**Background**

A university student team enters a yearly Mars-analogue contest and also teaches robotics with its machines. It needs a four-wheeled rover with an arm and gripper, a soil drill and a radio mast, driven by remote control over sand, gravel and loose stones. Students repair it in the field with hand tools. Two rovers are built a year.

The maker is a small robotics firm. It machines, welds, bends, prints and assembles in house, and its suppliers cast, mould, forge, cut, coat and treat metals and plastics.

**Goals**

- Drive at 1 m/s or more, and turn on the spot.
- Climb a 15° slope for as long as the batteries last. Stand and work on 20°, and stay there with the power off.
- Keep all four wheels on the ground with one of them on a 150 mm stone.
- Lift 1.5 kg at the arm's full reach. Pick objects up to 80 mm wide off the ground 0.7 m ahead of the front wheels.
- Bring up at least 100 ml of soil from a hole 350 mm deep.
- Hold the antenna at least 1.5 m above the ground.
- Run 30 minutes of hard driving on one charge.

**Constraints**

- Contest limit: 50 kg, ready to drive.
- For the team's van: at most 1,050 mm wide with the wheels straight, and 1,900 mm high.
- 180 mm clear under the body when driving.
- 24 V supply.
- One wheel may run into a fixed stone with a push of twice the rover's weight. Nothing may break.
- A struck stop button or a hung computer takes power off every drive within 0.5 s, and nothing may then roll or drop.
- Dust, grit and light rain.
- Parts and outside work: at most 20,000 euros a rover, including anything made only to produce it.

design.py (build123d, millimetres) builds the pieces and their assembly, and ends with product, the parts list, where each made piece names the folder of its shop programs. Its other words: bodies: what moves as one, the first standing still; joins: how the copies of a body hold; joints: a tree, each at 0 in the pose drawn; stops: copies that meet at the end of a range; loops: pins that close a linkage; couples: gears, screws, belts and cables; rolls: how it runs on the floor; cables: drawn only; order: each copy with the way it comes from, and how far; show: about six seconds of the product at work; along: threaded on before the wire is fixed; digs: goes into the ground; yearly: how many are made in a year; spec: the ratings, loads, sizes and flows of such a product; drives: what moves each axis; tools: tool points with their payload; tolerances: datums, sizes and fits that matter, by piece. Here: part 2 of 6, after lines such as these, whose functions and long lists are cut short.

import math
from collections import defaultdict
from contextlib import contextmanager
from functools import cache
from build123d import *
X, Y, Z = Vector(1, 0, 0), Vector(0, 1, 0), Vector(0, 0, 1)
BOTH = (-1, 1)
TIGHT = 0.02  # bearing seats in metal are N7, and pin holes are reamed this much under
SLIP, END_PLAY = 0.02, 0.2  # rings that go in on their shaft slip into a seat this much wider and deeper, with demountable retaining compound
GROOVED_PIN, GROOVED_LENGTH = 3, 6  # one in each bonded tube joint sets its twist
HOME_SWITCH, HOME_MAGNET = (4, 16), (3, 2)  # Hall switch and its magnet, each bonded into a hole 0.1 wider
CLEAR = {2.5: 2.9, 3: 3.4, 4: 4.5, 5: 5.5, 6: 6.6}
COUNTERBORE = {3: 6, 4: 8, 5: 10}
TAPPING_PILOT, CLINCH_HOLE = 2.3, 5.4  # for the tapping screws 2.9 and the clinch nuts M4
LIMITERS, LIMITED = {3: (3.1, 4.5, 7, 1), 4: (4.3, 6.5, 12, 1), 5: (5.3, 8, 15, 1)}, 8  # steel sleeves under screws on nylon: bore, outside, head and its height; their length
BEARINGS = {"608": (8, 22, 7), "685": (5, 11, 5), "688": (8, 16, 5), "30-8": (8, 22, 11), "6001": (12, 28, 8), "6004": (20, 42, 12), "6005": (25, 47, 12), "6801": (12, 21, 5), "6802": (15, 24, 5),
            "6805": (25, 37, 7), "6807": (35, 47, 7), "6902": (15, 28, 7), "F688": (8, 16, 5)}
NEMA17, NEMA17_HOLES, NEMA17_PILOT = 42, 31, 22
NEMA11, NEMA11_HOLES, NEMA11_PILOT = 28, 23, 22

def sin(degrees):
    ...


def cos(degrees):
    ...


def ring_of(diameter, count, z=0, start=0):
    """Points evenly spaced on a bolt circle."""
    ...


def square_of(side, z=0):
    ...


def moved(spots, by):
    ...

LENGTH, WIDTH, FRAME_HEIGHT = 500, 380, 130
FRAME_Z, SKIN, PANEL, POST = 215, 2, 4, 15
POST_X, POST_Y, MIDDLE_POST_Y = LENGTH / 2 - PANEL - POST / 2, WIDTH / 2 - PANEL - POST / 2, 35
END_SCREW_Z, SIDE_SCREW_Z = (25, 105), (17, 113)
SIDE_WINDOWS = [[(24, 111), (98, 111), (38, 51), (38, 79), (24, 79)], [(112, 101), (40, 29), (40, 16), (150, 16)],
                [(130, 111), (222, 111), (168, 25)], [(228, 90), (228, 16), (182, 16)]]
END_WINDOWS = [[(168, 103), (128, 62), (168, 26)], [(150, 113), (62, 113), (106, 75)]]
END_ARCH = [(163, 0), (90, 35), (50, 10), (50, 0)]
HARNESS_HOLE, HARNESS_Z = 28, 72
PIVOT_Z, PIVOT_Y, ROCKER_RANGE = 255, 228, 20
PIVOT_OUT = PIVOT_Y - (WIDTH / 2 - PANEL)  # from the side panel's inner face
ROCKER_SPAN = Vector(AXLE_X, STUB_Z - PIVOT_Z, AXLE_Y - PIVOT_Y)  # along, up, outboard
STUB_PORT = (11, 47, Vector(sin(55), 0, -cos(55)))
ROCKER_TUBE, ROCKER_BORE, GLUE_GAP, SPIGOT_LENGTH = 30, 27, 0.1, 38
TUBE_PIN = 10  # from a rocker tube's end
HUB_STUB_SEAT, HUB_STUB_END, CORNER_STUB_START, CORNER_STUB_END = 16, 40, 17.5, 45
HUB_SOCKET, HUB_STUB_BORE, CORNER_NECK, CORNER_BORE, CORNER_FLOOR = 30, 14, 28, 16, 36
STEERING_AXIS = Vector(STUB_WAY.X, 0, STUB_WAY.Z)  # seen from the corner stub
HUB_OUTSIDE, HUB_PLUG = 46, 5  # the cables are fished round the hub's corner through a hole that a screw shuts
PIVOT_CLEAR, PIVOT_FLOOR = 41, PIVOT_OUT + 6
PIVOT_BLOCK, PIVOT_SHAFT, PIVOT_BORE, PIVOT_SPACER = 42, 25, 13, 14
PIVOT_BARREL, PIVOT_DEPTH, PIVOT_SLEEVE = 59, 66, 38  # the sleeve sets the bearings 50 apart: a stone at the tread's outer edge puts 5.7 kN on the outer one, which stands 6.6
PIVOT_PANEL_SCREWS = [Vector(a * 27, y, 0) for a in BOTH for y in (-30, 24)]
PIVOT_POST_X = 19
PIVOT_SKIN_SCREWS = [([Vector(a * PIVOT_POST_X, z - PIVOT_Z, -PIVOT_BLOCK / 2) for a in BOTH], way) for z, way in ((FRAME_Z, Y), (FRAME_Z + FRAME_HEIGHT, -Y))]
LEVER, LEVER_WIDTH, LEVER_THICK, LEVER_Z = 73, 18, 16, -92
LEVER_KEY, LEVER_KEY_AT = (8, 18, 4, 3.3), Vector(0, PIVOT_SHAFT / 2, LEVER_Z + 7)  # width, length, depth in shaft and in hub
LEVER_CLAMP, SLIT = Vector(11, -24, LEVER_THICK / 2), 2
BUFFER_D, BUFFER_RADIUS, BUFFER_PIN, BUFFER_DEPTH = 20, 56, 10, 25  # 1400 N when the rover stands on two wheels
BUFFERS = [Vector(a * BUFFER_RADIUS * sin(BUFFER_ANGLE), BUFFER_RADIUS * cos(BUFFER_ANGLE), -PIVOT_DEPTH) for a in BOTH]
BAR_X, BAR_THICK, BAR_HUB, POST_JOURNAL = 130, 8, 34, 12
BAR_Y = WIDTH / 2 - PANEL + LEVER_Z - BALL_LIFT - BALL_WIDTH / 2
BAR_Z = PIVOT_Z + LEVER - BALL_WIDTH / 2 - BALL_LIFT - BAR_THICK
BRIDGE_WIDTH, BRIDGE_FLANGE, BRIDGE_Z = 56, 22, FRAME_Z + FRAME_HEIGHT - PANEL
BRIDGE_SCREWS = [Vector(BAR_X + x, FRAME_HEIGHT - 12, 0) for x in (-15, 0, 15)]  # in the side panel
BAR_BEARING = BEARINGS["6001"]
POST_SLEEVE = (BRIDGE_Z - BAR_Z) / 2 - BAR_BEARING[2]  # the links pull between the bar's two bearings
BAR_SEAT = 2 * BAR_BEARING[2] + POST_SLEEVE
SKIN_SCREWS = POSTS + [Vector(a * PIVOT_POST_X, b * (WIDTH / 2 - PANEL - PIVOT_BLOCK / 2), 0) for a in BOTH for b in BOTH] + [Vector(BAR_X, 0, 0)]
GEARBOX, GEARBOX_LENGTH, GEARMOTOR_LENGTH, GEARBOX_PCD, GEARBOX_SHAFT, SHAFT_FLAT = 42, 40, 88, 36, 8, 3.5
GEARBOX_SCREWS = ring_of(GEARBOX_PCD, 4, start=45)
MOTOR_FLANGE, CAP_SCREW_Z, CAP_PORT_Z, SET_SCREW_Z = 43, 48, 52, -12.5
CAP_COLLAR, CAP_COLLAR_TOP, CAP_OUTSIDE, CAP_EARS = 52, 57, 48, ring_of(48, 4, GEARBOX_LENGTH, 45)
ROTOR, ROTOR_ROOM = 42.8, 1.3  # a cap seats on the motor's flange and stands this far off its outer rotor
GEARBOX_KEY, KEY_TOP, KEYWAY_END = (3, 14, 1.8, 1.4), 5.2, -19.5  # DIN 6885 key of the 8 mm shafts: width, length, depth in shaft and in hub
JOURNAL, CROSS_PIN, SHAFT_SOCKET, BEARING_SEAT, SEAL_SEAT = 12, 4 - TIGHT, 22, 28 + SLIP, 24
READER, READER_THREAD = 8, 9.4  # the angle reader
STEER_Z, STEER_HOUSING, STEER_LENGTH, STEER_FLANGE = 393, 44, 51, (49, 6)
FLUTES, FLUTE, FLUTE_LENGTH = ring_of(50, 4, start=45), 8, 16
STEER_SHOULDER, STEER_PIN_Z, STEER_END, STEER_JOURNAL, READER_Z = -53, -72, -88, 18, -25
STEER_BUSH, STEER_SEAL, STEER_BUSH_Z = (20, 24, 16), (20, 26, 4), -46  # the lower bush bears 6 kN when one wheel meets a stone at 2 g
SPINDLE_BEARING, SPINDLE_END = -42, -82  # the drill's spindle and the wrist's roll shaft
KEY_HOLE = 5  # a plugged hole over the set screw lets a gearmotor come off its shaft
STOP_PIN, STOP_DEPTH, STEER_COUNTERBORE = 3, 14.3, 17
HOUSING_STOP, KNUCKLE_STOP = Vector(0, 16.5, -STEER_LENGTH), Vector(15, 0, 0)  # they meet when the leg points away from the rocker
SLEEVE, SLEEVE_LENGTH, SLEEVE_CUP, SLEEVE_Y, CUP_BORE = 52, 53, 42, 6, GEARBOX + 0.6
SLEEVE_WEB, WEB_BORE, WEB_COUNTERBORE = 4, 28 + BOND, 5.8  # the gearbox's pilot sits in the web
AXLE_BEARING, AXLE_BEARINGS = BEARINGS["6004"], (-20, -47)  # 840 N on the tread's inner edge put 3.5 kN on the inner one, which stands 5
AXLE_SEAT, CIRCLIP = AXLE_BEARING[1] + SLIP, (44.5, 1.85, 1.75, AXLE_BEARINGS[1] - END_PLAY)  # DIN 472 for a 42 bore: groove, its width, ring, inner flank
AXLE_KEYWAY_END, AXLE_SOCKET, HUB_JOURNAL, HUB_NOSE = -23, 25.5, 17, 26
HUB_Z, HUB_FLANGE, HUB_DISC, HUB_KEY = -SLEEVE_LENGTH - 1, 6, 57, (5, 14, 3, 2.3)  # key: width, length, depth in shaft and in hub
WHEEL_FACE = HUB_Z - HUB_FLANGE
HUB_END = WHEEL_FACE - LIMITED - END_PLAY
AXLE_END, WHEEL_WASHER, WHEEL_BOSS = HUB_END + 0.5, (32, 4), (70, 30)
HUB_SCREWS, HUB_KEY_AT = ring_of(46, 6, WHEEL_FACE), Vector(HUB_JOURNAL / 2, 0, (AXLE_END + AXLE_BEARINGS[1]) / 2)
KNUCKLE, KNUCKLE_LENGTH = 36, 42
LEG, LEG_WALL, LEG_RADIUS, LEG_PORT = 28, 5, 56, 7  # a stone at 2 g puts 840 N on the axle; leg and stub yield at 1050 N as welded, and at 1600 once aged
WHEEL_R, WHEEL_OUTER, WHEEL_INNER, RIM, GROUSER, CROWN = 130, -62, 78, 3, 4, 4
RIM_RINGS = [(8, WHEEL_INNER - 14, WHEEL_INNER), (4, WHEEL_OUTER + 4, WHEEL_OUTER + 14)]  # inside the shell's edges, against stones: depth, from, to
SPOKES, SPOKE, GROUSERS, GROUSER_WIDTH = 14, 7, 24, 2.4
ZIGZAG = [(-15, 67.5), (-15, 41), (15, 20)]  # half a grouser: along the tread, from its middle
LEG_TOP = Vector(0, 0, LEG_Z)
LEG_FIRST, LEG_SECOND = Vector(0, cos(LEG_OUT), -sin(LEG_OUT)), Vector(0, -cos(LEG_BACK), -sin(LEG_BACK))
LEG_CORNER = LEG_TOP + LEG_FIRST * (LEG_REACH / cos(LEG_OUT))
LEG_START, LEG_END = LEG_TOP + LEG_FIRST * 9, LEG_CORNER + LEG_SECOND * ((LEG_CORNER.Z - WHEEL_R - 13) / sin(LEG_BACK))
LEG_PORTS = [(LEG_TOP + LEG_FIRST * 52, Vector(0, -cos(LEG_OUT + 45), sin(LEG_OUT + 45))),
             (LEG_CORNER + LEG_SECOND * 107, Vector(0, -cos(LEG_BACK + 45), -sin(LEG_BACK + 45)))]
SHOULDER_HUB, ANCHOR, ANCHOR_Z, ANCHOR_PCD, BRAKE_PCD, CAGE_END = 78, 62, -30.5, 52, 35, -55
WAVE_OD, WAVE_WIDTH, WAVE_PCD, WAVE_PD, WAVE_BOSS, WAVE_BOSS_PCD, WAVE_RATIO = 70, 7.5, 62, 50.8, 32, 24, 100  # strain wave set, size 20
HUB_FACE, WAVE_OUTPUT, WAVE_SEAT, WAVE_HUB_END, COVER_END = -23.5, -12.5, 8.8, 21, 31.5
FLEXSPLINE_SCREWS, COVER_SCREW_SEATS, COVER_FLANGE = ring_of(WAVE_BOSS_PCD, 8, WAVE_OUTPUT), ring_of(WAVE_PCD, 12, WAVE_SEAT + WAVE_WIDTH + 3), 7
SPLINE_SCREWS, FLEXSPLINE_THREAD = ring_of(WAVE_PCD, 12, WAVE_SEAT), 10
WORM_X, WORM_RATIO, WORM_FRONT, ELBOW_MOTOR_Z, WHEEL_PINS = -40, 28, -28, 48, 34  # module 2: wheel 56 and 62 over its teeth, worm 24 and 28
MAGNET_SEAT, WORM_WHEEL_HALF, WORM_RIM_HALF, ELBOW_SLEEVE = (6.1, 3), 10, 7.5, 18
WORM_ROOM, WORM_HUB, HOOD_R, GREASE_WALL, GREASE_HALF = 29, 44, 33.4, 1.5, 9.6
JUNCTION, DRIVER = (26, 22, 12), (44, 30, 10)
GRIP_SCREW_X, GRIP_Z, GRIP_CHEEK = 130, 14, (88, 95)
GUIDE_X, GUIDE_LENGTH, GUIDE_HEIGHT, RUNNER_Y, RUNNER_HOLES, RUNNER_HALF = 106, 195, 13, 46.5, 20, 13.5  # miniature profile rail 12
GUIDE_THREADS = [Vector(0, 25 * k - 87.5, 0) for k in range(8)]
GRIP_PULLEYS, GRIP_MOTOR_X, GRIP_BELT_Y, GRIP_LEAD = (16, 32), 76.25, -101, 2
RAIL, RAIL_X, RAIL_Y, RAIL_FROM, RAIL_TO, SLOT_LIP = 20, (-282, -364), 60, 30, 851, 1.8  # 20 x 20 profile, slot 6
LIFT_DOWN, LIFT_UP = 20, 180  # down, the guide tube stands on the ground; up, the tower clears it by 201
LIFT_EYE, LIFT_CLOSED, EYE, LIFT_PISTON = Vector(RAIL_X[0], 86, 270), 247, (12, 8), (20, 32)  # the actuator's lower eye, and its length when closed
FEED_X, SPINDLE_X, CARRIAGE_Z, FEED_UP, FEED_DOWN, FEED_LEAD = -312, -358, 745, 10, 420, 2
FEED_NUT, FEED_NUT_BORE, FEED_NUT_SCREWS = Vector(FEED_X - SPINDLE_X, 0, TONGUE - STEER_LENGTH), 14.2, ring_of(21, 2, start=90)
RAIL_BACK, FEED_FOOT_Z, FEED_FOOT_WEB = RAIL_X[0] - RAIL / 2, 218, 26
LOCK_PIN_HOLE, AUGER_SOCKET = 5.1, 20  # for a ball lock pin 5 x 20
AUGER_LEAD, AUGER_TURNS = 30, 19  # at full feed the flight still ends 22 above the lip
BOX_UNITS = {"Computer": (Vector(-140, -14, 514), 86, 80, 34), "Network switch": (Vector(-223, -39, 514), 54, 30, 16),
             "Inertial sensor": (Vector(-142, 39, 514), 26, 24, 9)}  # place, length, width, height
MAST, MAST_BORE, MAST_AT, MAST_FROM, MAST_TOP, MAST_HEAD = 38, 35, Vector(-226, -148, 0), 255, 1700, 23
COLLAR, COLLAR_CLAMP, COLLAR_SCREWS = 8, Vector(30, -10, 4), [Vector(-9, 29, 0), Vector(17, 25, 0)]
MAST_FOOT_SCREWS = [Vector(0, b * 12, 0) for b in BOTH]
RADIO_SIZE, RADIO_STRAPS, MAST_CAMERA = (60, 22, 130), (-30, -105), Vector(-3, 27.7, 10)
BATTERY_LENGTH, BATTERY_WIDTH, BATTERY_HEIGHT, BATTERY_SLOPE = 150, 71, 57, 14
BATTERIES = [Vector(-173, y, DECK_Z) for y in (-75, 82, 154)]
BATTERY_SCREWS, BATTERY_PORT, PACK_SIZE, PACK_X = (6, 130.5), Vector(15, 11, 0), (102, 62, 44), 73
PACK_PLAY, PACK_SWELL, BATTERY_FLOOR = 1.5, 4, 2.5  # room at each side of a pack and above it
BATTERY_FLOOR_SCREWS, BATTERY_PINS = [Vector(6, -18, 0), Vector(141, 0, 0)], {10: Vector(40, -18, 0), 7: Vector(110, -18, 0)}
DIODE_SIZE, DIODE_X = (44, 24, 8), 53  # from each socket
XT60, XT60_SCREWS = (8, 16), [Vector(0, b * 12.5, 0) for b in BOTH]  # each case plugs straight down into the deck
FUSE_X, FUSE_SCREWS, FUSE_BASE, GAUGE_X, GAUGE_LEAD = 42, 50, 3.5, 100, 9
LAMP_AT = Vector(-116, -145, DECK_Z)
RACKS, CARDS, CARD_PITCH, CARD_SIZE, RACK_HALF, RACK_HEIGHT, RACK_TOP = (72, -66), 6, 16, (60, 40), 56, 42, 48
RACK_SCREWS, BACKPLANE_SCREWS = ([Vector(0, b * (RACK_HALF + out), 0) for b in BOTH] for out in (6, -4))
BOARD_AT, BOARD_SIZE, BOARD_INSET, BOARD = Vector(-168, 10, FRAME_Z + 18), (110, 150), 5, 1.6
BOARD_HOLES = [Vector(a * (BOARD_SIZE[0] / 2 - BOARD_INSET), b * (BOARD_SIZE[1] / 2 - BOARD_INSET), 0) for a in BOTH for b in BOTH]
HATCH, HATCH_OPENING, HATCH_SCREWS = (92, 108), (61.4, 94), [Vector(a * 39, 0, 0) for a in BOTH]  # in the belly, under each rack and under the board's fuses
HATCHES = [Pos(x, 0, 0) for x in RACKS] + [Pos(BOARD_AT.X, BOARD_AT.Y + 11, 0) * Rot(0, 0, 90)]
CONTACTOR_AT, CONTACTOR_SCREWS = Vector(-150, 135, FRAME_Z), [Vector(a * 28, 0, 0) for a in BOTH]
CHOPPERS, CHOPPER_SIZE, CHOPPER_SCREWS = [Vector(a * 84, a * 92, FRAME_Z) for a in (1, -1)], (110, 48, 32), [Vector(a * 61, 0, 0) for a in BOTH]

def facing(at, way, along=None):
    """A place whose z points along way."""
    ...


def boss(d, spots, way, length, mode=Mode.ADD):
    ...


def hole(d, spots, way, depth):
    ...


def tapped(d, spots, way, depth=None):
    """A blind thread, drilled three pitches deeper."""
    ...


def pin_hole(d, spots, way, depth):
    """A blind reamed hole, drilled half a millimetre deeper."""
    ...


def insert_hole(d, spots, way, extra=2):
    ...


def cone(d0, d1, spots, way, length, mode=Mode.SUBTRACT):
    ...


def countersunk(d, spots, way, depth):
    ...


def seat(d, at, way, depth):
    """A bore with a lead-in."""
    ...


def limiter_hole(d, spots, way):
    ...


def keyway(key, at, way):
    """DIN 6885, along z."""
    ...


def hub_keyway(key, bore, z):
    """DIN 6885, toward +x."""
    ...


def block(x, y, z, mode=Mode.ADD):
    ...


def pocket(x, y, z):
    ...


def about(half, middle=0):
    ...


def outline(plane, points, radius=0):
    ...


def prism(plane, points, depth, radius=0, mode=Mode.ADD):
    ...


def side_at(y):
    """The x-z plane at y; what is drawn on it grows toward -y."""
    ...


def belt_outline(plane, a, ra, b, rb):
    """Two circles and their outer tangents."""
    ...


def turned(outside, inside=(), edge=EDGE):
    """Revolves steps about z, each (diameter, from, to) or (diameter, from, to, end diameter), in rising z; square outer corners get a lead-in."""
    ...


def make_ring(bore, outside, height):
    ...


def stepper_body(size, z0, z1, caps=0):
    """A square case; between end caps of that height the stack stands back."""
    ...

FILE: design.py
def make_pitch_motor():
    with BuildPart() as motor:
        turned([(32, 0, 38), (30, 38, 73), (26, 73, 76), (29, 76, 95)], [(GEARBOX_SHAFT + 0.1, 0, 10.1), (0, 10.1, 95)], edge=0)
        hole(3, ring_of(24, 4, start=45), Z, 7)
    return motor.part


def make_roll_motor():
    with BuildPart() as motor:
        turned([(28, -2, 0), (43, 0, 4), (28, 4, 62)], [(24, -2, 0), (GEARBOX_SHAFT + 0.1, 0, 10.1), (0, 10.1, 62)], edge=0)
        hole(CLEAR[3], GEARBOX_SCREWS, Z, 4)
    return motor.part


def make_grip_motor():
    with BuildPart() as motor:
        stepper_body(NEMA11, 0, 45)
        boss(NEMA11_PILOT, (0, 0, 0), -Z, 2)
        hole(5.1, (0, 0, -2), Z, 12.1)
        hole(2.5, square_of(NEMA11_HOLES), Z, 4.5)
    return motor.part


def make_feed_motor():
    with BuildPart() as motor:
        stepper_body(NEMA17, 0, 34, caps=7)
        boss(NEMA17_PILOT, (0, 0, 0), -Z, 2)
        boss(5, (0, 0, 34), Z, 9)
        hole(5.1, (0, 0, -2), Z, 12.1)
        hole(3, square_of(NEMA17_HOLES), Z, 5.5)
    return motor.part


def make_circular_spline():
    with BuildPart() as ring:
        turned([(WAVE_OD, WAVE_SEAT, WAVE_SEAT + WAVE_WIDTH)], [(WAVE_PD + 0.1, WAVE_SEAT, WAVE_SEAT + WAVE_WIDTH)])
        hole(3.5, SPLINE_SCREWS, Z, WAVE_WIDTH)
    return ring.part


def make_flexspline():
    cup, top = WAVE_PD - 0.4, WAVE_SEAT + WAVE_WIDTH
    with BuildPart() as spline:
        turned([(WAVE_BOSS, WAVE_OUTPUT, WAVE_OUTPUT + 0.3), (cup, WAVE_OUTPUT + 0.3, top)],
               [(16, WAVE_OUTPUT, WAVE_OUTPUT + 4), (WAVE_BOSS, WAVE_OUTPUT + 1, WAVE_OUTPUT + 1), (cup - 1.8, WAVE_OUTPUT + 1, top)], edge=0)
        boss(WAVE_BOSS, (0, 0, WAVE_OUTPUT), Z, 4)
        hole(16, (0, 0, WAVE_OUTPUT), Z, 4)
        hole(CLEAR[5], FLEXSPLINE_SCREWS, Z, 4)
    return spline.part


def make_wave_generator():
    top = WAVE_SEAT + WAVE_WIDTH - 0.3
    with BuildPart() as plug:
        turned([(WAVE_PD - 2.5, WAVE_SEAT, top), (20, top, WAVE_HUB_END)], [(8, WAVE_SEAT, WAVE_HUB_END)], edge=0)
        hole(3, (0, 0, 18.5), X, 10)
    return plug.part


def make_shoulder_brake():
    with BuildPart() as brake:
        turned([(42, 0, 18)], [(16.2, 0, 18)], edge=0)
        hole(CLEAR[3], ring_of(BRAKE_PCD, 3), Z, 20)
        hole(COUNTERBORE[3], ring_of(BRAKE_PCD, 3, 13), Z, 5)
    return brake.part


def make_flatted_hub(outside, z0, z1):
    """The turning part of a brake or encoder, with a D bore for an 8 mm shaft."""
    with BuildPart() as hub:
        turned([(outside, z0, z1)], [(8.04, z0, z1)], edge=0)
        block((SHAFT_FLAT + 0.02, 4.5), about(2.5), (z0, z1))
    return hub.part


def make_shoulder_encoder():
    with BuildPart() as case:
        stepper_body(NEMA17, 0, 40)
        hole(14.2, (0, 0, 0), Z, 20)
        hole(CLEAR[3], square_of(NEMA17_HOLES), Z, 40)
        hole(COUNTERBORE[3], square_of(NEMA17_HOLES, 35), Z, 5)
    return case.part


def make_worm():
    with BuildPart() as worm:
        turned([(8, WORM_FRONT, WORM_FRONT + 11), (12, WORM_FRONT + 11, -14), (23.8, -14, 13), (16, 13, 25)], [(5, WORM_FRONT, WORM_FRONT + 11), (0, WORM_FRONT + 11, 9), (8, 9, 25)], edge=0)
        hole(4, (0, 0, 18), X, 9)
    return worm.part


def make_worm_wheel():
    with BuildPart() as wheel:
        turned([(WORM_HUB, -WORM_WHEEL_HALF, -WORM_RIM_HALF), (56, *about(WORM_RIM_HALF)), (WORM_HUB, WORM_RIM_HALF, WORM_WHEEL_HALF)], [(15.02, *about(WORM_WHEEL_HALF))])
        hole(5 - TIGHT, ring_of(WHEEL_PINS, 3, -WORM_WHEEL_HALF), Z, 2 * WORM_WHEEL_HALF)
    return wheel.part


def make_angle_sensor():
    with BuildPart() as sensor:
        block(about(8), about(8), (0, 1.2))
        block(about(2.5), about(2.5), (1.2, 2.4))
    return sensor.part


def make_grip_screw():
    inner = GRIP_CHEEK[0]
    with BuildPart() as screw:
        turned([(5, GRIP_BELT_Y - 11, -inner), (8, -inner, inner), (5, inner, inner + 5)], edge=0)
        pocket((2, 3), about(3), (GRIP_BELT_Y - 11, GRIP_BELT_Y - 2))
    return screw.part


def make_guide_rail():
    """Miniature profile rail 12, tapped from below; it stands on z = 0 and runs along y."""
    with BuildPart() as rail:
        block(about(6), about(GUIDE_LENGTH / 2), (0, 8))
        for a in BOTH:
            pocket((a * 5, a * 6), about(GUIDE_LENGTH / 2), (4, 6))
        hole(4, GUIDE_THREADS, Z, 8)
    return rail.part


def make_guide_runner():
    """The rail's long ball carriage."""
    with BuildPart() as runner:
        block(about(RUNNER_HALF), about(16.2), (3, GUIDE_HEIGHT))
        block(about(13.1), about(22.7), (3, GUIDE_HEIGHT - 0.5))
        pocket(about(6.03), about(22.7), (0, 8.03))
        for a in BOTH:
            block((a * 5.03, a * 7), about(22.7), (4.03, 5.97))  # the two rows of balls
        hole(3, square_of(RUNNER_HOLES, GUIDE_HEIGHT), -Z, 3.5)
    return runner.part


def make_feed_screw():
    with BuildPart() as screw:
        turned([(8, FEED_FOOT_Z, FEED_FOOT_Z + 7), (10, FEED_FOOT_Z + 7, RAIL_TO - 22)], [(5, FEED_FOOT_Z, FEED_FOOT_Z + 11), (0, FEED_FOOT_Z + 11, RAIL_TO - 22)], edge=0)
    return screw.part


def make_feed_nut():
    with BuildPart() as nut:
        turned([(14, -14, 0), (28, 0, 4)], [(10.1, -14, 4)], edge=0)
        hole(CLEAR[3], FEED_NUT_SCREWS, Z, 4)
    return nut.part


def make_feed_coupling():
    with BuildPart() as coupling:
        turned([(20, -12, 14)], [(10, -12, 0), (5, 0, 14)])
        hole(4, [(0, 0, -6), (0, 0, 8)], X, 10)
    return coupling.part


def make_auger():
    """Its socket takes the spindle; z runs from the spindle gearbox's face."""
    tip, lead, turns = RAIL_FROM + 6 - CARRIAGE_Z, AUGER_LEAD, AUGER_TURNS
    with BuildPart() as auger:
        turned([(1, tip, tip + 14, 10), (10, tip + 14, SPINDLE_END - 8), (AUGER_SOCKET, SPINDLE_END - 8, STEER_SHOULDER)], [(0, tip, SPINDLE_END - 1), (12, SPINDLE_END - 1, STEER_SHOULDER)], edge=0)
        hole(LOCK_PIN_HOLE, (-AUGER_SOCKET / 2, 0, STEER_PIN_Z), X, AUGER_SOCKET)
        blade = outline(Plane.XY.offset(tip + 16), [(0, 0), (14 * cos(18), -14 * sin(18)), (14, 0), (14 * cos(18), 14 * sin(18))]).face()
        flight = Solid.extrude_linear_with_rotation(blade.moved(Pos(3, 0, 0)) & outline(Plane.XY.offset(tip + 16), [(0, -9), (14, -9), (14, 9), (0, 9)]).face(), (0, 0, 0), (0, 0, lead), 360)
        add([flight.moved(Pos(0, 0, k * lead)) for k in range(turns)])
    return auger.part


def make_lock_pin():
    """Its shoulder lies on z = 0; the button lets the two balls in."""
    grip = AUGER_SOCKET + 0.2
    with BuildPart() as pin:  # pin, knob and button are drawn as one
        turned([(5, -grip - 6, 0), (9, 0, 2), (12, 2, 13), (5, 13, 16)])
        with Locations(*[(a * 2, 0, -grip - 0.8) for a in BOTH]):
            Sphere(0.8)
    return pin.part


def make_lift_actuator():
    """From its lower eye upward; the motor lies beside the tube."""
    (eye, width), (piston, top) = EYE, LIFT_PISTON
    mouth = top + LIFT_DOWN + LIFT_UP
    with BuildPart() as case:
        boss(eye, (-width / 2, 0, 0), X, width)
        block(about(width / 2), about(eye / 2), (0, 8))
        block((-26, 10), about(10), (8, 78))
        block(about(7.5), about(7.5), (8, mouth + 4))
        hole(5.1, (-width / 2, 0, 0), X, width)
        hole(12.1, (0, 0, piston), Z, mouth - piston)
        hole(9.1, (0, 0, mouth), Z, 4)
    return case.part


def make_lift_rod():
    (eye, width), (piston, top) = EYE, LIFT_PISTON
    with BuildPart() as rod:  # its screw is left out
        turned([(12, piston, top), (9, top, LIFT_CLOSED - 7), (6, LIFT_CLOSED - 7, LIFT_CLOSED)], edge=0)
        boss(eye, (0, -width / 2, LIFT_CLOSED), Y, width)
        hole(5.1, (0, -width / 2, LIFT_CLOSED), Y, width)
    return rod.part


def make_radio():
    width, depth, height = RADIO_SIZE
    with BuildPart() as radio:
        with BuildSketch(Plane.XY.offset(-height)):
            with Locations((0, -MAST / 2 - depth / 2)):
                RectangleRounded(width, depth, 9)
        extrude(amount=height)
        for z in RADIO_STRAPS:
            pocket(about(width), (-MAST / 2 - 3.2, -MAST / 2 - 2), about(2.6, z))
    return radio.part


def make_radio_strap():
    with BuildPart() as strap:  # a cable tie through the radio's back
        half, back = RADIO_SIZE[0] / 2, -MAST / 2 - 2
        for grow, mode in ((1.1, Mode.ADD), (0, Mode.SUBTRACT)):
            with BuildSketch(Plane.XY.offset(-2.4)):
                Circle(MAST / 2 + grow)
                lean = 26
                Polygon(((MAST / 2 + grow) * cos(lean), (MAST / 2 + grow) * sin(lean)), (-(MAST / 2 + grow) * cos(lean), (MAST / 2 + grow) * sin(lean)),
                        (-half - grow, -MAST / 2), (-half - grow, back - grow), (half + grow, back - grow), (half + grow, -MAST / 2), align=None)
            extrude(amount=4.8, mode=mode)
    return strap.part


def make_camera(width, height, depth):
    with BuildPart() as camera:
        block(about(width / 2), about(height / 2), (0, depth))
        boss(0.6 * min(width, height), (0, 0, depth), Z, 2)
    return camera.part


def make_battery_pack():
    with BuildPart() as pack:
        block(about(PACK_SIZE[0] / 2), about(PACK_SIZE[1] / 2), (0, PACK_SIZE[2]))
        fillet(pack.edges().filter_by(Axis.X), 5)
    return pack.part


def make_battery_socket():
    """XT60 for a panel; its flange lies under the deck."""
    with BuildPart() as part:  # the pins and the plug's shroud are left out
        block(about(XT60[0] / 2), about(XT60[1] / 2), (-12, 8))
        block(about(5), about(17), (-SKIN - 5, -SKIN))
        hole(3, XT60_SCREWS, -Z, SKIN + 5)
    return part.part


def make_battery_plug():
    with BuildPart() as plug:
        block(about(XT60[0] / 2), about(XT60[1] / 2), (8, 16))
    return plug.part


def make_ideal_diode():
    with BuildPart() as module:
        block(about(DIODE_SIZE[0] / 2), about(DIODE_SIZE[1] / 2), (0, DIODE_SIZE[2]))
    return module.part


def make_brake_chopper():
    length, width, height = CHOPPER_SIZE
    with BuildPart() as chopper:
        block(about(length / 2), about(width / 2), (0, height))
        block(about(length / 2 + 11), about(6), (0, 4))
        hole(CLEAR[4], CHOPPER_SCREWS, Z, 4)
    return chopper.part


def make_fuse_holder():
    with BuildPart() as holder:
        with BuildSketch():
            RectangleRounded(FUSE_SCREWS + 9, 22, 3)
        extrude(amount=FUSE_BASE)
        prism(side_at(10), [(-21, 0), (21, 0), (21, 7), (12, 12), (-21, 12)], 20, 1.5)
        hole(CLEAR[3], [(a * FUSE_SCREWS / 2, 0, 0) for a in BOTH], Z, FUSE_BASE)
    return holder.part


def make_charge_gauge():
    with BuildPart() as gauge:
        block(about(20), about(11), (0, 2.5))
        boss(6, (15, 0, 0), Z, 3.5)  # it draws current only while this button is held
    return gauge.part


def make_activity_lamp():
    with BuildPart() as lamp:
        turned([(16, -12, 0), (32, 0, 9), (31, 9, 12), (32, 12, 40)], edge=0)
        fillet(lamp.edges().sort_by(Axis.Z)[-1], 3)
    return lamp.part


def make_panel_nut(thread, flats, height):
    with BuildPart() as nut:
        with BuildSketch():
            RegularPolygon(flats / 2, 6, major_radius=False)
            Circle(thread / 2, mode=Mode.SUBTRACT)
        extrude(amount=height)
    return nut.part


def make_panel_socket():
    with BuildPart() as part:  # GX12
        turned([(12, -11, 0), (15, 0, 2), (12, 2, 7)], [(0, -11, 0), (9, 0, 7)], edge=0)
    return part.part


def make_push_switch(bezel):
    with BuildPart() as switch:  # for a 12 mm panel hole
        turned([(12, -11, 0), (bezel, 0, 2), (bezel - 6, 2, 5)], edge=0)
    return switch.part


def make_fan():
    with BuildPart() as fan:  # frame and rotor are drawn as one
        with BuildSketch():
            RectangleRounded(40, 40, 3)
            Circle(18.7, mode=Mode.SUBTRACT)
        extrude(amount=10)
        boss(21, (0, 0, 0), Z, 9)
        with Locations((0, 0, 1)), PolarLocations(15, 3):
            Box(10, 3, 2)
        with Locations((0, 0, 5.8)), PolarLocations(13.5, 7):
            Box(8.4, 7, 0.8, rotation=(40, 0, 0))
        hole(3.5, square_of(32), Z, 10)
    return fan.part


def make_stop_button():
    with BuildPart() as button:  # for a 22 mm panel hole
        turned([(20, -42, -14), (22, -14, 0), (29, 0, 8), (18, 8, 17), (38, 17, 24), (38, 24, 29, 24)], edge=0)
    return button.part


def make_box_unit(name):
    """An electronic unit with a lug at each end."""
    _, length, width, height = BOX_UNITS[name]
    with BuildPart() as unit:
        block(about(length / 2), about(width / 2), (0, height))
        block(about(length / 2 + 8), about(5), (0, 2))
        hole(CLEAR[3], [(a * (length / 2 + 4), 0, 0) for a in BOTH], Z, 2)
        for k in range(int(width // 8) if height > 30 else 0):
            pocket(about(length / 2), about(2, 8 * k + 4 - width / 2), (height - 10, height))
    return unit.part


def make_motor_controller():
    """Its upper edge plugs into the backplane; a hook in either hole draws it."""
    width, height = CARD_SIZE
    with BuildPart() as card:
        block(about(width / 2), about(0.8), (0, height))
        block(about(20), (0.8, 8), (10, height - 6))
        hole(4, [(a * 22, -0.8, 5) for a in BOTH], Y, 1.6)
    return card.part


def make_backplane():
    """Sockets for the cards underneath; all cables plug in on top."""
    with BuildPart() as plane:
        block(about(33), about(RACK_HALF), (RACK_HEIGHT, RACK_HEIGHT + BOARD))
        for at in card_places():
            block(about(25), about(3, at.Y), (at.Z + CARD_SIZE[1], RACK_HEIGHT))
            block(about(27), about(5.5, at.Y + 4.4), (RACK_HEIGHT, RACK_TOP))  # a row of keyed plugs
        hole(CLEAR[3], BACKPLANE_SCREWS, Z, RACK_TOP)
    return plane.part


def make_plug(length, width, height):
    with BuildPart() as plug:
        block(about(length / 2), about(width / 2), (0, height))
    return plug.part


def make_joint_driver():
    with BuildPart() as driver:  # with its row of plugs
        block(about(DRIVER[0] / 2), about(DRIVER[1] / 2), (0, DRIVER[2]))
    return driver.part


def make_home_switch():
    with BuildPart() as switch:  # it senses at its upper end
        turned([(HOME_SWITCH[0], 0, HOME_SWITCH[1])])
    return switch.part


def make_contactor():
    with BuildPart() as contactor:
        block(about(35), about(12), (0, 4))
        boss(40, (0, 0, 0), Z, 52)
        boss(6, [(a * 10, 0, 52) for a in BOTH], Z, 10)
        hole(CLEAR[4], CONTACTOR_SCREWS, Z, 4)
    return contactor.part


# ---------------------------------------------------------------- chassis

def windows(shapes, depth):
    for points in shapes:
        for a in BOTH:
            prism(Plane.XY, [(a * x, y) for x, y in points], depth, 3, Mode.SUBTRACT)


def make_side_panel():
    pivot = Vector(0, PIVOT_Z - FRAME_Z, 0)
    with BuildPart() as panel:
        block(about(LENGTH / 2), (0, FRAME_HEIGHT), (0, PANEL))
        windows(SIDE_WINDOWS, PANEL)
        prism(Plane.XY, [(-10, 79), (10, 79), (10, 111), (-10, 111)], PANEL, 3, Mode.SUBTRACT)
        hole(PIVOT_CLEAR, pivot, Z, PANEL)  # its rim holds the outer pivot bearing
        hole(CLEAR[5], moved(PIVOT_PANEL_SCREWS, pivot) + [(a * POST_X, z, 0) for a in BOTH for z in SIDE_SCREW_Z], Z, PANEL)
        hole(CLEAR[4], BRIDGE_SCREWS, Z, PANEL)
    return panel.part


def make_end_panel():
    with BuildPart() as panel:
        block(about(WIDTH / 2 - PANEL), (0, FRAME_HEIGHT), (0, PANEL))
        windows(END_WINDOWS, PANEL)
        for a in BOTH:
            prism(Plane.XY, [(a * x, y) for x, y in END_ARCH], PANEL, mode=Mode.SUBTRACT)
        hole(HARNESS_HOLE, (0, HARNESS_Z, 0), Z, PANEL)
        hole(CLEAR[5], [(a * y, z, 0) for a in BOTH for y in (POST_Y, MIDDLE_POST_Y) for z in END_SCREW_Z], Z, PANEL)
    return panel.part


def make_frame_post():
    with BuildPart() as post:
        block(about(POST / 2), about(POST / 2), (0, FRAME_HEIGHT))
        tapped(4, (0, 0, 0), Z)
        tapped(4, (0, 0, FRAME_HEIGHT), -Z)
        hole(5, [(-POST / 2, 0, z) for z in END_SCREW_Z], X, POST)
        hole(5, [(0, -POST / 2, z) for z in SIDE_SCREW_Z], Y, POST)
    return post.part


def deck_nuts():
    return moved(COLLAR_SCREWS, MAST_AT) + [Vector(at.X + x, at.Y, 0) for at in BATTERIES for x in BATTERY_SCREWS]


def make_deck():
    with BuildPart() as deck:
        with BuildSketch():
            RectangleRounded(LENGTH, WIDTH, 2)
        extrude(amount=SKIN)
        hole(CLEAR[4], SKIN_SCREWS, Z, SKIN)
        hole(CLINCH_HOLE, deck_nuts(), Z, SKIN)
        hole(MAST + 0.6, MAST_AT, Z, SKIN)
        hole(16.4, (LAMP_AT.X, LAMP_AT.Y, 0), Z, SKIN)
        for port in floor_spots(BATTERY_PORT, BATTERIES):
            pocket(about(XT60[0] / 2 + 0.3, port.X), about(XT60[1] / 2 + 0.3, port.Y), (0, SKIN))
            hole(CLEAR[3], moved(XT60_SCREWS, port), Z, SKIN)
        for d, at in BATTERY_PINS.items():
            hole(d + 0.4, floor_spots(at, BATTERIES), Z, SKIN)
    return deck.part


def floor_spots(at, spots):
    return [Vector(at.X + spot.X, at.Y + spot.Y, 0) for spot in spots]


def hatch_nuts():
    return [(hatch * Location(spot)).position for hatch in HATCHES for spot in HATCH_SCREWS]


def make_hatch():
    """Shuts an opening in the floor, and keeps a rack's cards in their sockets."""
    with BuildPart() as hatch:
        with BuildSketch():
            RectangleRounded(*HATCH, 6)
        extrude(amount=SKIN)
        hole(CLEAR[4], HATCH_SCREWS, Z, SKIN)
    return hatch.part


def make_floor():
    with BuildPart() as floor:
        with BuildSketch():
            RectangleRounded(LENGTH, WIDTH, 2)
            with Locations(*[(LENGTH / 2, b * (END_ARCH[0][0] + END_ARCH[-1][0]) / 2) for b in BOTH]):
                RectangleRounded(170, END_ARCH[0][0] - END_ARCH[-1][0], 10, mode=Mode.SUBTRACT)
        extrude(amount=SKIN)
        hole(CLEAR[4], SKIN_SCREWS, Z, SKIN)
        hole(CLEAR[4], floor_spots(CONTACTOR_AT, CONTACTOR_SCREWS) + floor_spots(MAST_AT, MAST_FOOT_SCREWS) + [spot for at in CHOPPERS for spot in floor_spots(at, CHOPPER_SCREWS)], Z, SKIN)
        with BuildSketch():
            with Locations(*HATCHES):
                RectangleRounded(*HATCH_OPENING, 2)
        extrude(amount=SKIN, mode=Mode.SUBTRACT)
        hole(CLINCH_HOLE, hatch_nuts(), Z, SKIN)
        hole(CLEAR[3], [spot + X * x for x in RACKS for spot in RACK_SCREWS], Z, SKIN)
        hole(4.2, floor_spots(BOARD_AT, BOARD_HOLES), Z, SKIN)  # clinch standoffs M3
    return floor.part


# ---------------------------------------------------------------- rockers and differential

def make_pivot_block():
    low, high, (_, seat_d, width) = FRAME_Z - PIVOT_Z, FRAME_Z + FRAME_HEIGHT - PIVOT_Z, BEARINGS["6005"]
    half = [(35, low), (35, 18), (46, 32), (46, 54), (PIVOT_POST_X + 6, 54), (PIVOT_POST_X + 6, high), (PIVOT_POST_X - 6, high), (PIVOT_POST_X - 6, 34)]
    with BuildPart() as part:
        with BuildSketch(Plane.XY.offset(-PIVOT_BLOCK)) as sketch:
            Polygon(*half, *[(-x, y) for x, y in half[::-1]], align=None)
            fillet([v for v in sketch.vertices() if (round(abs(v.X)), round(v.Y)) in (half[1], half[4], half[7])], 6.5)
        extrude(amount=PIVOT_BLOCK)
        boss(PIVOT_BARREL, (0, 0, -PIVOT_DEPTH), Z, BUFFER_DEPTH)
        boss(BUFFER_D, BUFFERS, Z, BUFFER_DEPTH)
        hole(PIVOT_CLEAR, (0, 0, 0), -Z, PIVOT_DEPTH)
        seat(seat_d - TIGHT, (0, 0, 0), -Z, 2 * width + PIVOT_SLEEVE)
        tapped(5, PIVOT_PANEL_SCREWS, -Z)
        pin_hole(BUFFER_PIN - TIGHT, BUFFERS, Z, BUFFER_DEPTH)
        for spots, way in PIVOT_SKIN_SCREWS:
            tapped(4, spots, way)
    return part.part


def rocker_ways():
    return [Vector(a * ROCKER_SPAN.X, ROCKER_SPAN.Y, ROCKER_SPAN.Z).normalized() for a in BOTH]

def make_rocker_hub():
    centre = Vector(0, 0, PIVOT_OUT)
    with BuildPart() as hub:
        turned([(PIVOT_SHAFT, LEVER_Z - 6, 0), (31, 0, PIVOT_OUT - 16), (HUB_OUTSIDE, PIVOT_OUT - 16, PIVOT_OUT + 27)],
               [(PIVOT_BORE, LEVER_Z - 6, PIVOT_FLOOR), (0, PIVOT_FLOOR, PIVOT_OUT + 27)], edge=0.6)
        for way in rocker_ways():
            hole(HUB_SOCKET, centre + way * HUB_STUB_SEAT, way, 20)
            hole(HUB_STUB_BORE, centre, way, 20)
        hole(HUB_PLUG, centre, Y, HUB_OUTSIDE)
        keyway(LEVER_KEY, LEVER_KEY_AT, Y)
    return hub.part


def make_hub_stub():
    with BuildPart() as stub:
        turned([(HUB_SOCKET - 0.1, HUB_STUB_SEAT, HUB_STUB_END - 8), (HUB_SOCKET - 0.1, HUB_STUB_END - 8, HUB_STUB_END - 5, 33), (33, HUB_STUB_END - 5, HUB_STUB_END),
                (ROCKER_BORE - 2 * GLUE_GAP, HUB_STUB_END, HUB_STUB_END + SPIGOT_LENGTH)], [(HUB_STUB_BORE, HUB_STUB_SEAT, HUB_STUB_END + SPIGOT_LENGTH)])
        hole(GROOVED_PIN, (-ROCKER_TUBE / 2, 0, HUB_STUB_END + TUBE_PIN), X, ROCKER_TUBE)
    return stub.part


def make_corner_stub():
    """Its solid neck is coped to the steering housing, and welded all round."""
    end, (port, port_z, port_way) = CORNER_STUB_END + SPIGOT_LENGTH, STUB_PORT
    with BuildPart() as stub:
        turned([(CORNER_NECK, CORNER_STUB_START, 30), (CORNER_NECK, 30, 34, 33), (33, 34, CORNER_STUB_END), (ROCKER_BORE - 2 * GLUE_GAP, CORNER_STUB_END, end)],
               [(0, CORNER_STUB_START, CORNER_FLOOR), (CORNER_BORE, CORNER_FLOOR, end)])
        hole(STEER_HOUSING, STEERING_AXIS * -CORNER_NECK, STEERING_AXIS, 2 * CORNER_NECK)
        hole(port, (0, 0, port_z), port_way, 30)
        hole(GROOVED_PIN, (0, 0, CORNER_STUB_END + TUBE_PIN), -X, ROCKER_TUBE)
    return stub.part


def rocker_pins():
    """Along a rocker tube, whose x points up: where each pin stands, and on which side."""
    return [(TUBE_PIN, X), (TUBE_PIN, -X), (ROCKER_SPAN.length - HUB_STUB_END - CORNER_STUB_END - TUBE_PIN, -X)]


def pinned_tube(bore, outside, length, pins):
    with BuildPart() as tube:
        turned([(outside, 0, length)], [(bore, 0, length)], edge=0)
        for z, way in pins:
            hole(GROOVED_PIN, (0, 0, z), way, outside)
    return tube.part


def make_rocker_tube():
    return pinned_tube(ROCKER_BORE, ROCKER_TUBE, ROCKER_SPAN.length - HUB_STUB_END - CORNER_STUB_END, rocker_pins())


def make_pivot_spacer():
    with BuildPart() as spacer:
        turned([(31, 0, PIVOT_SPACER)], [(PIVOT_SHAFT + 0.1, 0, PIVOT_SPACER)])
    return spacer.part


def make_pivot_sleeve():
    with BuildPart() as sleeve:
        turned([(31, 0, PIVOT_SLEEVE)], [(PIVOT_SHAFT + 0.1, 0, PIVOT_SLEEVE)])
    return sleeve.part


def lever_outline():
    with BuildSketch() as sketch:
        Circle(21)
        with Locations((0, LEVER / 2)):
            SlotCenterToCenter(LEVER, LEVER_WIDTH, rotation=90)
        with Locations((0, LEVER_CLAMP.Y + 8)):
            Rectangle(2 * LEVER_CLAMP.X, 30)
        fillet([v for v in sketch.vertices() if abs(math.hypot(v.X, v.Y) - 21) < 0.01 and abs(v.X) < 12], 5)
    return sketch.sketch


def make_lever():
    with BuildPart() as lever:
        extrude(lever_outline(), LEVER_THICK, dir=Z)
        hole(PIVOT_SHAFT, (0, 0, 0), Z, LEVER_THICK)
        pocket(about(LEVER_KEY[0] / 2), (0, PIVOT_SHAFT / 2 + LEVER_KEY[3]), (0, LEVER_THICK))
        pocket(about(SLIT / 2), (-LEVER, 0), (0, LEVER_THICK))
        hole(5, LEVER_CLAMP, -X, 2 * LEVER_CLAMP.X)
        hole(CLEAR[5], LEVER_CLAMP, -X, LEVER_CLAMP.X)
        hole(6, (0, LEVER, 0), Z, LEVER_THICK)
    return lever.part


def make_differential_bar():
    with BuildPart() as bar:
        for b in BOTH:
            extrude(belt_outline(Plane.XY, (0, 0), 25, (0, b * BAR_Y), 8.5), BAR_THICK, dir=Z)
        hole(BAR_HUB, (0, 0, 0), Z, BAR_THICK)
        hole(6, [(0, b * BAR_Y, 0) for b in BOTH], Z, BAR_THICK)
    return bar.part


def make_bar_hub():
    with BuildPart() as hub:
        turned([(BAR_HUB - 0.1, 0, BAR_THICK), (38, BAR_THICK, BAR_SEAT + 2.5)], [(BAR_BEARING[1] - TIGHT, 0, BAR_SEAT), (24, BAR_SEAT, BAR_SEAT + 2.5)])
    return hub.part


def make_post_bridge():
    """Ties the top of the differential's post to both side panels, so that the body stays level with the deck off."""
    half, top = WIDTH / 2 - PANEL, BRIDGE_Z + PANEL
    low = top - BRIDGE_FLANGE
    with BuildPart() as bridge:
        for wall, mode in ((0, Mode.ADD), (PANEL, Mode.SUBTRACT)):
            with BuildSketch(Plane.YZ.offset(BAR_X - BRIDGE_WIDTH / 2)) as sketch:
                Polygon((wall - half, low), (half - wall, low), (half - wall, top - wall), (wall - half, top - wall), align=None)
                fillet(sketch.vertices().filter_by(lambda v: max(v.Y, v.Z) > BRIDGE_Z - 1), 2 * PANEL - wall)
            extrude(amount=BRIDGE_WIDTH, mode=mode)
        hole(POST_JOURNAL, (BAR_X, 0, BRIDGE_Z), Z, PANEL)
        hole(CLINCH_HOLE, bridge_screws(-half), Y, 2 * half)
    return bridge.part


def bridge_screws(y):
    return [Vector(spot.X, y, FRAME_Z + spot.Y) for spot in BRIDGE_SCREWS]


def make_differential_post():
    with BuildPart() as post:
        turned([(18, 0, BAR_Z - FRAME_Z), (POST_JOURNAL, BAR_Z - FRAME_Z, FRAME_HEIGHT)])
        tapped(4, (0, 0, 0), Z)
        tapped(4, (0, 0, FRAME_HEIGHT), -Z)
    return post.part


def make_post_sleeve():
    with BuildPart() as sleeve:
        turned([(17, 0, POST_SLEEVE)], [(POST_JOURNAL + 0.1, 0, POST_SLEEVE)])
    return sleeve.part


# ---------------------------------------------------------------- corners

def gearbox_screw_holes(length, counterbore):
    hole(CLEAR[3], GEARBOX_SCREWS, -Z, length)
    hole(COUNTERBORE[3], moved(GEARBOX_SCREWS, -Z * length), Z, counterbore)


def gearbox_socket(depth=SHAFT_SOCKET, keyway_end=KEYWAY_END, locked=True):
    """Takes a gearbox's keyed 8 mm shaft; if it is locked, a set screw on the key takes up the play."""
    pin_hole(GEARBOX_SHAFT, (0, 0, 0), -Z, depth)
    hub_keyway(GEARBOX_KEY, GEARBOX_SHAFT, (keyway_end, 0))
    hole(4, (0, 0, keyway_end), X, 13)  # the keyway's tool runs out here
    if locked:
        hole(4, (0, 0, SET_SCREW_Z), X, 10)


def make_steering_housing():
    (flange, flange_height), bush_top = STEER_FLANGE, STEER_BUSH_Z + STEER_BUSH[2]
    with BuildPart() as housing:
        turned([(STEER_HOUSING, -STEER_LENGTH, -flange_height), (flange, -flange_height, 0)],
               [(STEER_SEAL[1], -STEER_LENGTH, STEER_BUSH_Z), (STEER_BUSH[1], STEER_BUSH_Z, bush_top), (BEARING_SEAT, bush_top, 0)])
        hole(KEY_HOLE, (0, 0, SET_SCREW_Z), Y, STEER_HOUSING)
        gearbox_screw_holes(STEER_LENGTH, STEER_COUNTERBORE)
        hole(FLUTE, FLUTES, -Z, FLUTE_LENGTH)
        hole(READER, (0, 0, READER_Z), -X, STEER_HOUSING)
        pin_hole(STOP_PIN - TIGHT, HOUSING_STOP, Z, STOP_DEPTH)
    return housing.part


def make_steering_shaft():
    collar = STEER_BUSH_Z + STEER_BUSH[2] + END_PLAY
    with BuildPart() as shaft:
        turned([(STEER_JOURNAL - 0.02, STEER_END, STEER_SHOULDER), (STEER_BUSH[0] - 0.04, STEER_SHOULDER, collar), (23.5, collar, READER_Z - 3), (19, READER_Z - 3, -9), (14.96, -9, -2.5)])
        gearbox_socket()
        hole(CROSS_PIN, (-STEER_JOURNAL / 2, 0, STEER_PIN_Z), X, STEER_JOURNAL)
    return shaft.part


def make_upper_bush():
    with BuildPart() as bush:  # greased; the corner's weight rests on its underside
        turned([(BEARING_SEAT - SLIP, -9, -2)], [(15, -9, -2)])
    return bush.part


def pinned_shaft(pin):
    with BuildPart() as shaft:
        turned([(JOURNAL - 0.02, SPINDLE_END, STEER_SHOULDER), (15, STEER_SHOULDER, SPINDLE_BEARING + 7), (19, SPINDLE_BEARING + 7, -9), (15, -9, -2.5)])
        gearbox_socket()
        hole(pin, (-JOURNAL / 2, 0, STEER_PIN_Z), X, JOURNAL)
    return shaft.part


def make_spindle_shaft():
    return pinned_shaft(LOCK_PIN_HOLE)


def make_roll_shaft():
    return pinned_shaft(CROSS_PIN)


def make_knuckle():
    with BuildPart() as knuckle:
        turned([(KNUCKLE - 4, -KNUCKLE_LENGTH, 2 - KNUCKLE_LENGTH, KNUCKLE), (KNUCKLE, 2 - KNUCKLE_LENGTH, 0)], [(STEER_JOURNAL, -KNUCKLE_LENGTH, 0)])
        hole(CROSS_PIN, (-KNUCKLE / 2, 0, STEER_PIN_Z - STEER_SHOULDER), X, KNUCKLE)
        pin_hole(STOP_PIN - TIGHT, KNUCKLE_STOP, -Z, STOP_DEPTH)
    return knuckle.part


def make_leg():
    with BuildPart() as leg:
        with BuildLine() as path:
            FilletPolyline(LEG_START, LEG_CORNER, LEG_END, radius=LEG_RADIUS)
        with BuildSketch(Plane(LEG_START, z_dir=LEG_FIRST)):
            Circle(LEG / 2)
            Circle(LEG / 2 - LEG_WALL, mode=Mode.SUBTRACT)
        sweep(path=path.line)
        hole(KNUCKLE, LEG_TOP + Z * 10, -Z, 45)  # notched to the knuckle and to the sleeve
        hole(SLEEVE, (0, -30, WHEEL_R), Y, 85)
        for at, way in LEG_PORTS:
            hole(LEG_PORT, at, way, 24)
    return leg.part


def make_drive_sleeve():
    """The gearmotor goes into its cup, the axle with both bearings into its other end. Its rim runs in the wheel's boss and keeps soil off them."""
    (groove, width, _, flank), shoulder, rim = CIRCLIP, AXLE_BEARINGS[0] + AXLE_BEARING[2], 12 - SLEEVE_LENGTH
    with BuildPart() as sleeve:
        turned([(HUB_DISC, -SLEEVE_LENGTH, rim), (SLEEVE, rim, SLEEVE_CUP)],
               [(AXLE_SEAT, -SLEEVE_LENGTH, shoulder), (37, shoulder, shoulder + 1), (WEB_BORE, shoulder + 1, 0), (CUP_BORE, 0, SLEEVE_CUP)])
        hole(groove, (0, 0, flank), -Z, width)
        hole(CLEAR[3], GEARBOX_SCREWS, -Z, SLEEVE_WEB)
        hole(WEB_COUNTERBORE, moved(GEARBOX_SCREWS, Z * shoulder), Z, -shoulder - SLEEVE_WEB)
    return sleeve.part


def make_axle():
    """Its own bearings hold it; the gearbox's shaft floats in it on the key."""
    (inner, outer), (journal, _, width) = AXLE_BEARINGS, AXLE_BEARING
    with BuildPart() as axle:
        turned([(HUB_JOURNAL - 0.02, AXLE_END, outer + 0.5), (journal, outer + 0.5, outer + width), (25, outer + width, inner), (journal, inner, -2.5)])
        gearbox_socket(AXLE_SOCKET, AXLE_KEYWAY_END, locked=False)
        tapped(6, (0, 0, AXLE_END), Z)
        keyway(HUB_KEY, HUB_KEY_AT, X)
    return axle.part


def make_wheel_hub():
    """Its nose clamps the outer bearing's inner ring, and its spigot centres the wheel."""
    nose = AXLE_BEARINGS[1]
    with BuildPart() as hub:
        turned([(HUB_NOSE, HUB_END, WHEEL_FACE), (HUB_DISC, WHEEL_FACE, HUB_Z), (HUB_NOSE, HUB_Z, nose)], [(HUB_JOURNAL, HUB_END, nose)])
        hub_keyway(HUB_KEY, HUB_JOURNAL, (HUB_END, nose))
        hole(4, HUB_SCREWS, Z, HUB_FLANGE)
    return hub.part


def crowned(radius, thick):
    """A barrel-shaped band of the wheel, radius at its crown."""
    middle = (WHEEL_OUTER + WHEEL_INNER) / 2
    with BuildSketch(Plane.XZ) as sketch:
        with BuildLine():
            for r in (radius, radius - thick):
                ThreePointArc((r - CROWN, WHEEL_OUTER), (r, middle), (r - CROWN, WHEEL_INNER))
            for z in (WHEEL_OUTER, WHEEL_INNER):
                Line((radius - CROWN, z), (radius - CROWN - thick, z))
        make_face()
    return sketch.sketch


def make_wheel():
    face, shell, middle = SLEEVE_Y + WHEEL_FACE, WHEEL_R - GROUSER, (WHEEL_OUTER + WHEEL_INNER) / 2
    outer, inner, root = face - LIMITED, face - LIMITED + WHEEL_BOSS[1], WHEEL_BOSS[0] / 2 - 3
    zigzag = Wire.make_polygon([(y, middle + b * z) for b in BOTH for y, z in ZIGZAG[::-b]], close=False)
    grouser = Face(zigzag.offset_2d(GROUSER_WIDTH / 2, Kind.INTERSECTION))
    blade = [(root, outer + 2), (shell - CROWN - 1.5, WHEEL_OUTER + 2), (shell - 2.6, -25), (shell - 1.5, 22), (shell - 14, -6), (60, -22), (root, inner - 2)]
    with BuildPart() as wheel:
        add([Solid.extrude(facing(way * (WHEEL_R - 16), way, Z.cross(way)) * grouser, way * 18) for way in ring_of(2, GROUSERS, start=180 / GROUSERS)])
        revolve(crowned(WHEEL_R, GROUSER + 1), Axis.Z, mode=Mode.INTERSECT)
        revolve(crowned(shell, RIM), Axis.Z)
        for depth, start, end in RIM_RINGS:
            turned([(2 * (shell - CROWN - 1), start, end)], [(2 * (shell - CROWN - RIM - depth), start, end)], edge=0)
        turned([(WHEEL_BOSS[0], outer, inner)], [(HUB_NOSE + 0.3, outer, face), (HUB_DISC + 2, face, inner)], edge=1)
        add([Solid.extrude(outline(Plane((0, 0, 0), way, way.cross(Z)).offset(-SPOKE / 2), blade).face(), way.cross(Z) * SPOKE) for way in ring_of(2, SPOKES, start=180 / SPOKES)])
        limiter_hole(4, moved(HUB_SCREWS, Z * SLEEVE_Y), -Z)
    return wheel.part


def motor_cap(start):
    """Covers a flat motor from start; two screws go into its flange."""
    top = GEARMOTOR_LENGTH + 3
    turned([(CAP_COLLAR, start, CAP_COLLAR_TOP), (CAP_OUTSIDE, CAP_COLLAR_TOP, top)], edge=1)
    for a in BOTH:
        hole(CLEAR[3], (0, 0, CAP_SCREW_Z), Y * a, CAP_COLLAR)
        hole(7, (0, a * 24, CAP_SCREW_Z), Y * a, 3)


def motor_room(start):
    step = CAP_COLLAR_TOP - 2
    seat(MOTOR_FLANGE + 0.4, (0, 0, start), Z, step - start)
    hole(ROTOR + 2 * ROTOR_ROOM, (0, 0, step), Z, GEARMOTOR_LENGTH + 1.4 - step)


def make_steering_cap():
    with BuildPart() as cap:
        motor_cap(GEARBOX_LENGTH)
        with Locations((0, 0, 59.5)), PolarLocations(MOTOR_FLANGE / 2, 3, 90, 270):  # cooling slots over the motor's flange
            Box(14, 26, 3, mode=Mode.SUBTRACT)
        prism(Plane.XY.offset(42), [(20, -12), (37, -12), (37, 12), (20, 12)], 36, 2)  # plug housing
        boss(9, CAP_EARS, Z, CAP_COLLAR_TOP - GEARBOX_LENGTH - 3)
        motor_room(GEARBOX_LENGTH)
        pocket((18, 35), about(10), (GEARBOX_LENGTH, 76))
    return cap.part


def make_drive_cap():
    with BuildPart() as cap:
        motor_cap(SLEEVE_CUP + 0.5)
        motor_room(SLEEVE_CUP + 0.5)
        hole(6, (0, 0, CAP_PORT_Z), X, CAP_COLLAR)
    return cap.part


# ---------------------------------------------------------------- deck, mast and racks

def make_mast():
    return make_ring(MAST_BORE, MAST, MAST_TOP - MAST_FROM)


def make_mast_collar():
    with BuildPart() as collar:
        with BuildSketch():
            Circle(26)
            with Locations(*COLLAR_SCREWS):
                Circle(8)
            with Locations((COLLAR_CLAMP.X - 4, 0)):
                Rectangle(20, -2 * COLLAR_CLAMP.Y)
        extrude(amount=COLLAR)
        hole(MAST, (0, 0, 0), Z, COLLAR)
        pocket((0, 40), about(3), (0, COLLAR))
        hole(CLEAR[4], COLLAR_SCREWS, Z, COLLAR)
        hole(4, COLLAR_CLAMP, Y, -2 * COLLAR_CLAMP.Y)
        hole(CLEAR[4], COLLAR_CLAMP, Y, -COLLAR_CLAMP.Y)
    return collar.part


def make_mast_foot():
    shoulder = MAST_FROM - FRAME_Z
    with BuildPart() as foot:
        turned([(MAST, 0, shoulder), (MAST_BORE - 0.3, shoulder, shoulder + 40)], [(14, 0, 11), (26, 11, shoulder + 40)], edge=1)
        hole(14, (0, 0, 22), X, MAST)  # cables
        insert_hole(4, MAST_FOOT_SCREWS, Z, 0.5)
    return foot.part


def make_mast_head():
    with BuildPart() as head:
        turned([(MAST_BORE - 0.3, -25, 0), (MAST, 0, MAST_HEAD)], [(29, -25, MAST_HEAD - 3), (0, MAST_HEAD - 3, MAST_HEAD)], edge=0.8)
        block(about(6), (15, MAST / 2 + 1.6), (0, MAST_HEAD - 1))
        hole(7, (0, 0, 12), -Y, 25)
        hole(5, (1, 0, 10), Y, 25)
    return head.part


def make_camera_hood():
    with BuildPart() as hood:
        block(about(9), (MAST / 2 + 1.6, 35), (MAST_HEAD - 38, MAST_HEAD))
        pocket((-3, 9), about(5.7, MAST_CAMERA.Y), about(8.2, MAST_CAMERA.Z))
        hole(5, (1, 0, 10), Y, 25)
    return hood.part


def make_battery_case():
    half, top = BATTERY_WIDTH / 2, BATTERY_HEIGHT
    slope = Vector(top, 0, BATTERY_SLOPE).normalized()
    with BuildPart() as case:
        prism(side_at(half), [(0, 0), (BATTERY_LENGTH, 0), (BATTERY_LENGTH - BATTERY_SLOPE, top), (0, top)], BATTERY_WIDTH)
        fillet(case.edges().filter_by(lambda edge: edge.center().Z > 1), 2)
        for b in BOTH:
            pocket((2.5, BATTERY_LENGTH - BATTERY_SLOPE - 3), (b * 7, b * (half - 6)), (0, top - 3))
        block(about(6, BATTERY_PORT.X), about(10.5, BATTERY_PORT.Y), (0, 19))  # holds the plug
        pocket(about(XT60[0] / 2 + 0.2, BATTERY_PORT.X), about(XT60[1] / 2 + 0.2, BATTERY_PORT.Y), (0, 16))
        pocket(about(3, BATTERY_PORT.X), about(6.6, BATTERY_PORT.Y), (16, 22))  # both solder cups and their leads
        pocket(about(PACK_SIZE[0] / 2 + PACK_PLAY, PACK_X), about(PACK_SIZE[1] / 2 + PACK_PLAY), (0, BATTERY_FLOOR + PACK_SIZE[2] + PACK_SWELL))
        boss(9, BATTERY_FLOOR_SCREWS[0], Z, 14)
        pocket((0, BATTERY_LENGTH), about(half), (0, BATTERY_FLOOR))
        insert_hole(3, moved(BATTERY_FLOOR_SCREWS, Z * BATTERY_FLOOR), Z)
        hole(5, [BATTERY_PORT + Vector(0, -3.6, top), (FUSE_X + 14, 0, top)], -Z, top)
        hole(3.5, (GAUGE_X, GAUGE_LEAD, top), -Z, top)
        with BuildSketch(Plane((BATTERY_LENGTH - BATTERY_SLOPE / 2, 0, top / 2), x_dir=Y, z_dir=slope)):
            RectangleRounded(BATTERY_WIDTH - 20, 28, 3)
        extrude(amount=-0.8, mode=Mode.SUBTRACT)
        pocket(about(20.2, GAUGE_X), about(11.2), (top - 1, top))
        hole(CLEAR[4], [(x, 0, 0) for x in BATTERY_SCREWS], Z, 6)
        hole(COUNTERBORE[4], [(x, 0, 6) for x in BATTERY_SCREWS], Z, top)
        hole(TAPPING_PILOT, [(FUSE_X + a * FUSE_SCREWS / 2, 0, top) for a in BOTH], -Z, 9)
    return case.part


def make_battery_floor():
    """Shuts the pack in. Its two unequal pins find their holes in the deck before the plug meets its socket, and only one way round."""
    half, nose = BATTERY_WIDTH / 2, BATTERY_LENGTH - BATTERY_SLOPE * BATTERY_FLOOR / BATTERY_HEIGHT
    with BuildPart() as floor:
        prism(Plane.XY, [(0, -half), (nose, -half), (nose, half), (0, half)], BATTERY_FLOOR, 2)
        for d, at in BATTERY_PINS.items():
            boss(d, at, -Z, 9)
            cone(d, d - 5, at - Z * 9, -Z, 5, Mode.ADD)
        pocket(about(XT60[0] / 2 + 0.5, BATTERY_PORT.X), about(17, BATTERY_PORT.Y), (0, BATTERY_FLOOR))
        hole(CLEAR[4], [(x, 0, 0) for x in BATTERY_SCREWS], Z, BATTERY_FLOOR)
        countersunk(3, BATTERY_FLOOR_SCREWS, Z, BATTERY_FLOOR)
    return floor.part


def card_places():
    return [Vector(0, (k - (CARDS - 1) / 2) * CARD_PITCH - 3, -SKIN) for k in range(CARDS)]


def make_card_rack():
    """Stands over an opening in the floor, through which its cards come out."""
    with BuildPart() as rack:
        block(about(33), about(RACK_HALF), (0, RACK_HEIGHT))
        fillet(rack.edges().filter_by(Axis.Z), 3)
        block(about(5), about(RACK_SCREWS[1].Y + 4), (0, 10))
        pocket(about(27.5), about(RACK_HALF - 8), (0, RACK_HEIGHT))
        for at in card_places():
            pocket(about(CARD_SIZE[0] / 2 + 0.3), about(1.1, at.Y), (0, RACK_HEIGHT))
        hole(10, [(-33, at.Y + CARD_PITCH / 2, z) for at in card_places()[:-1] for z in (12, 30)], X, 66)  # air
        hole(TAPPING_PILOT, RACK_SCREWS + BACKPLANE_SCREWS, Z, RACK_HEIGHT)
    return rack.part


def make_power_board():
    with BuildPart() as board:
        block(about(BOARD_SIZE[0] / 2), about(BOARD_SIZE[1] / 2), (0, BOARD))
        hole(3.2, BOARD_HOLES, Z, BOARD)
    return board.part
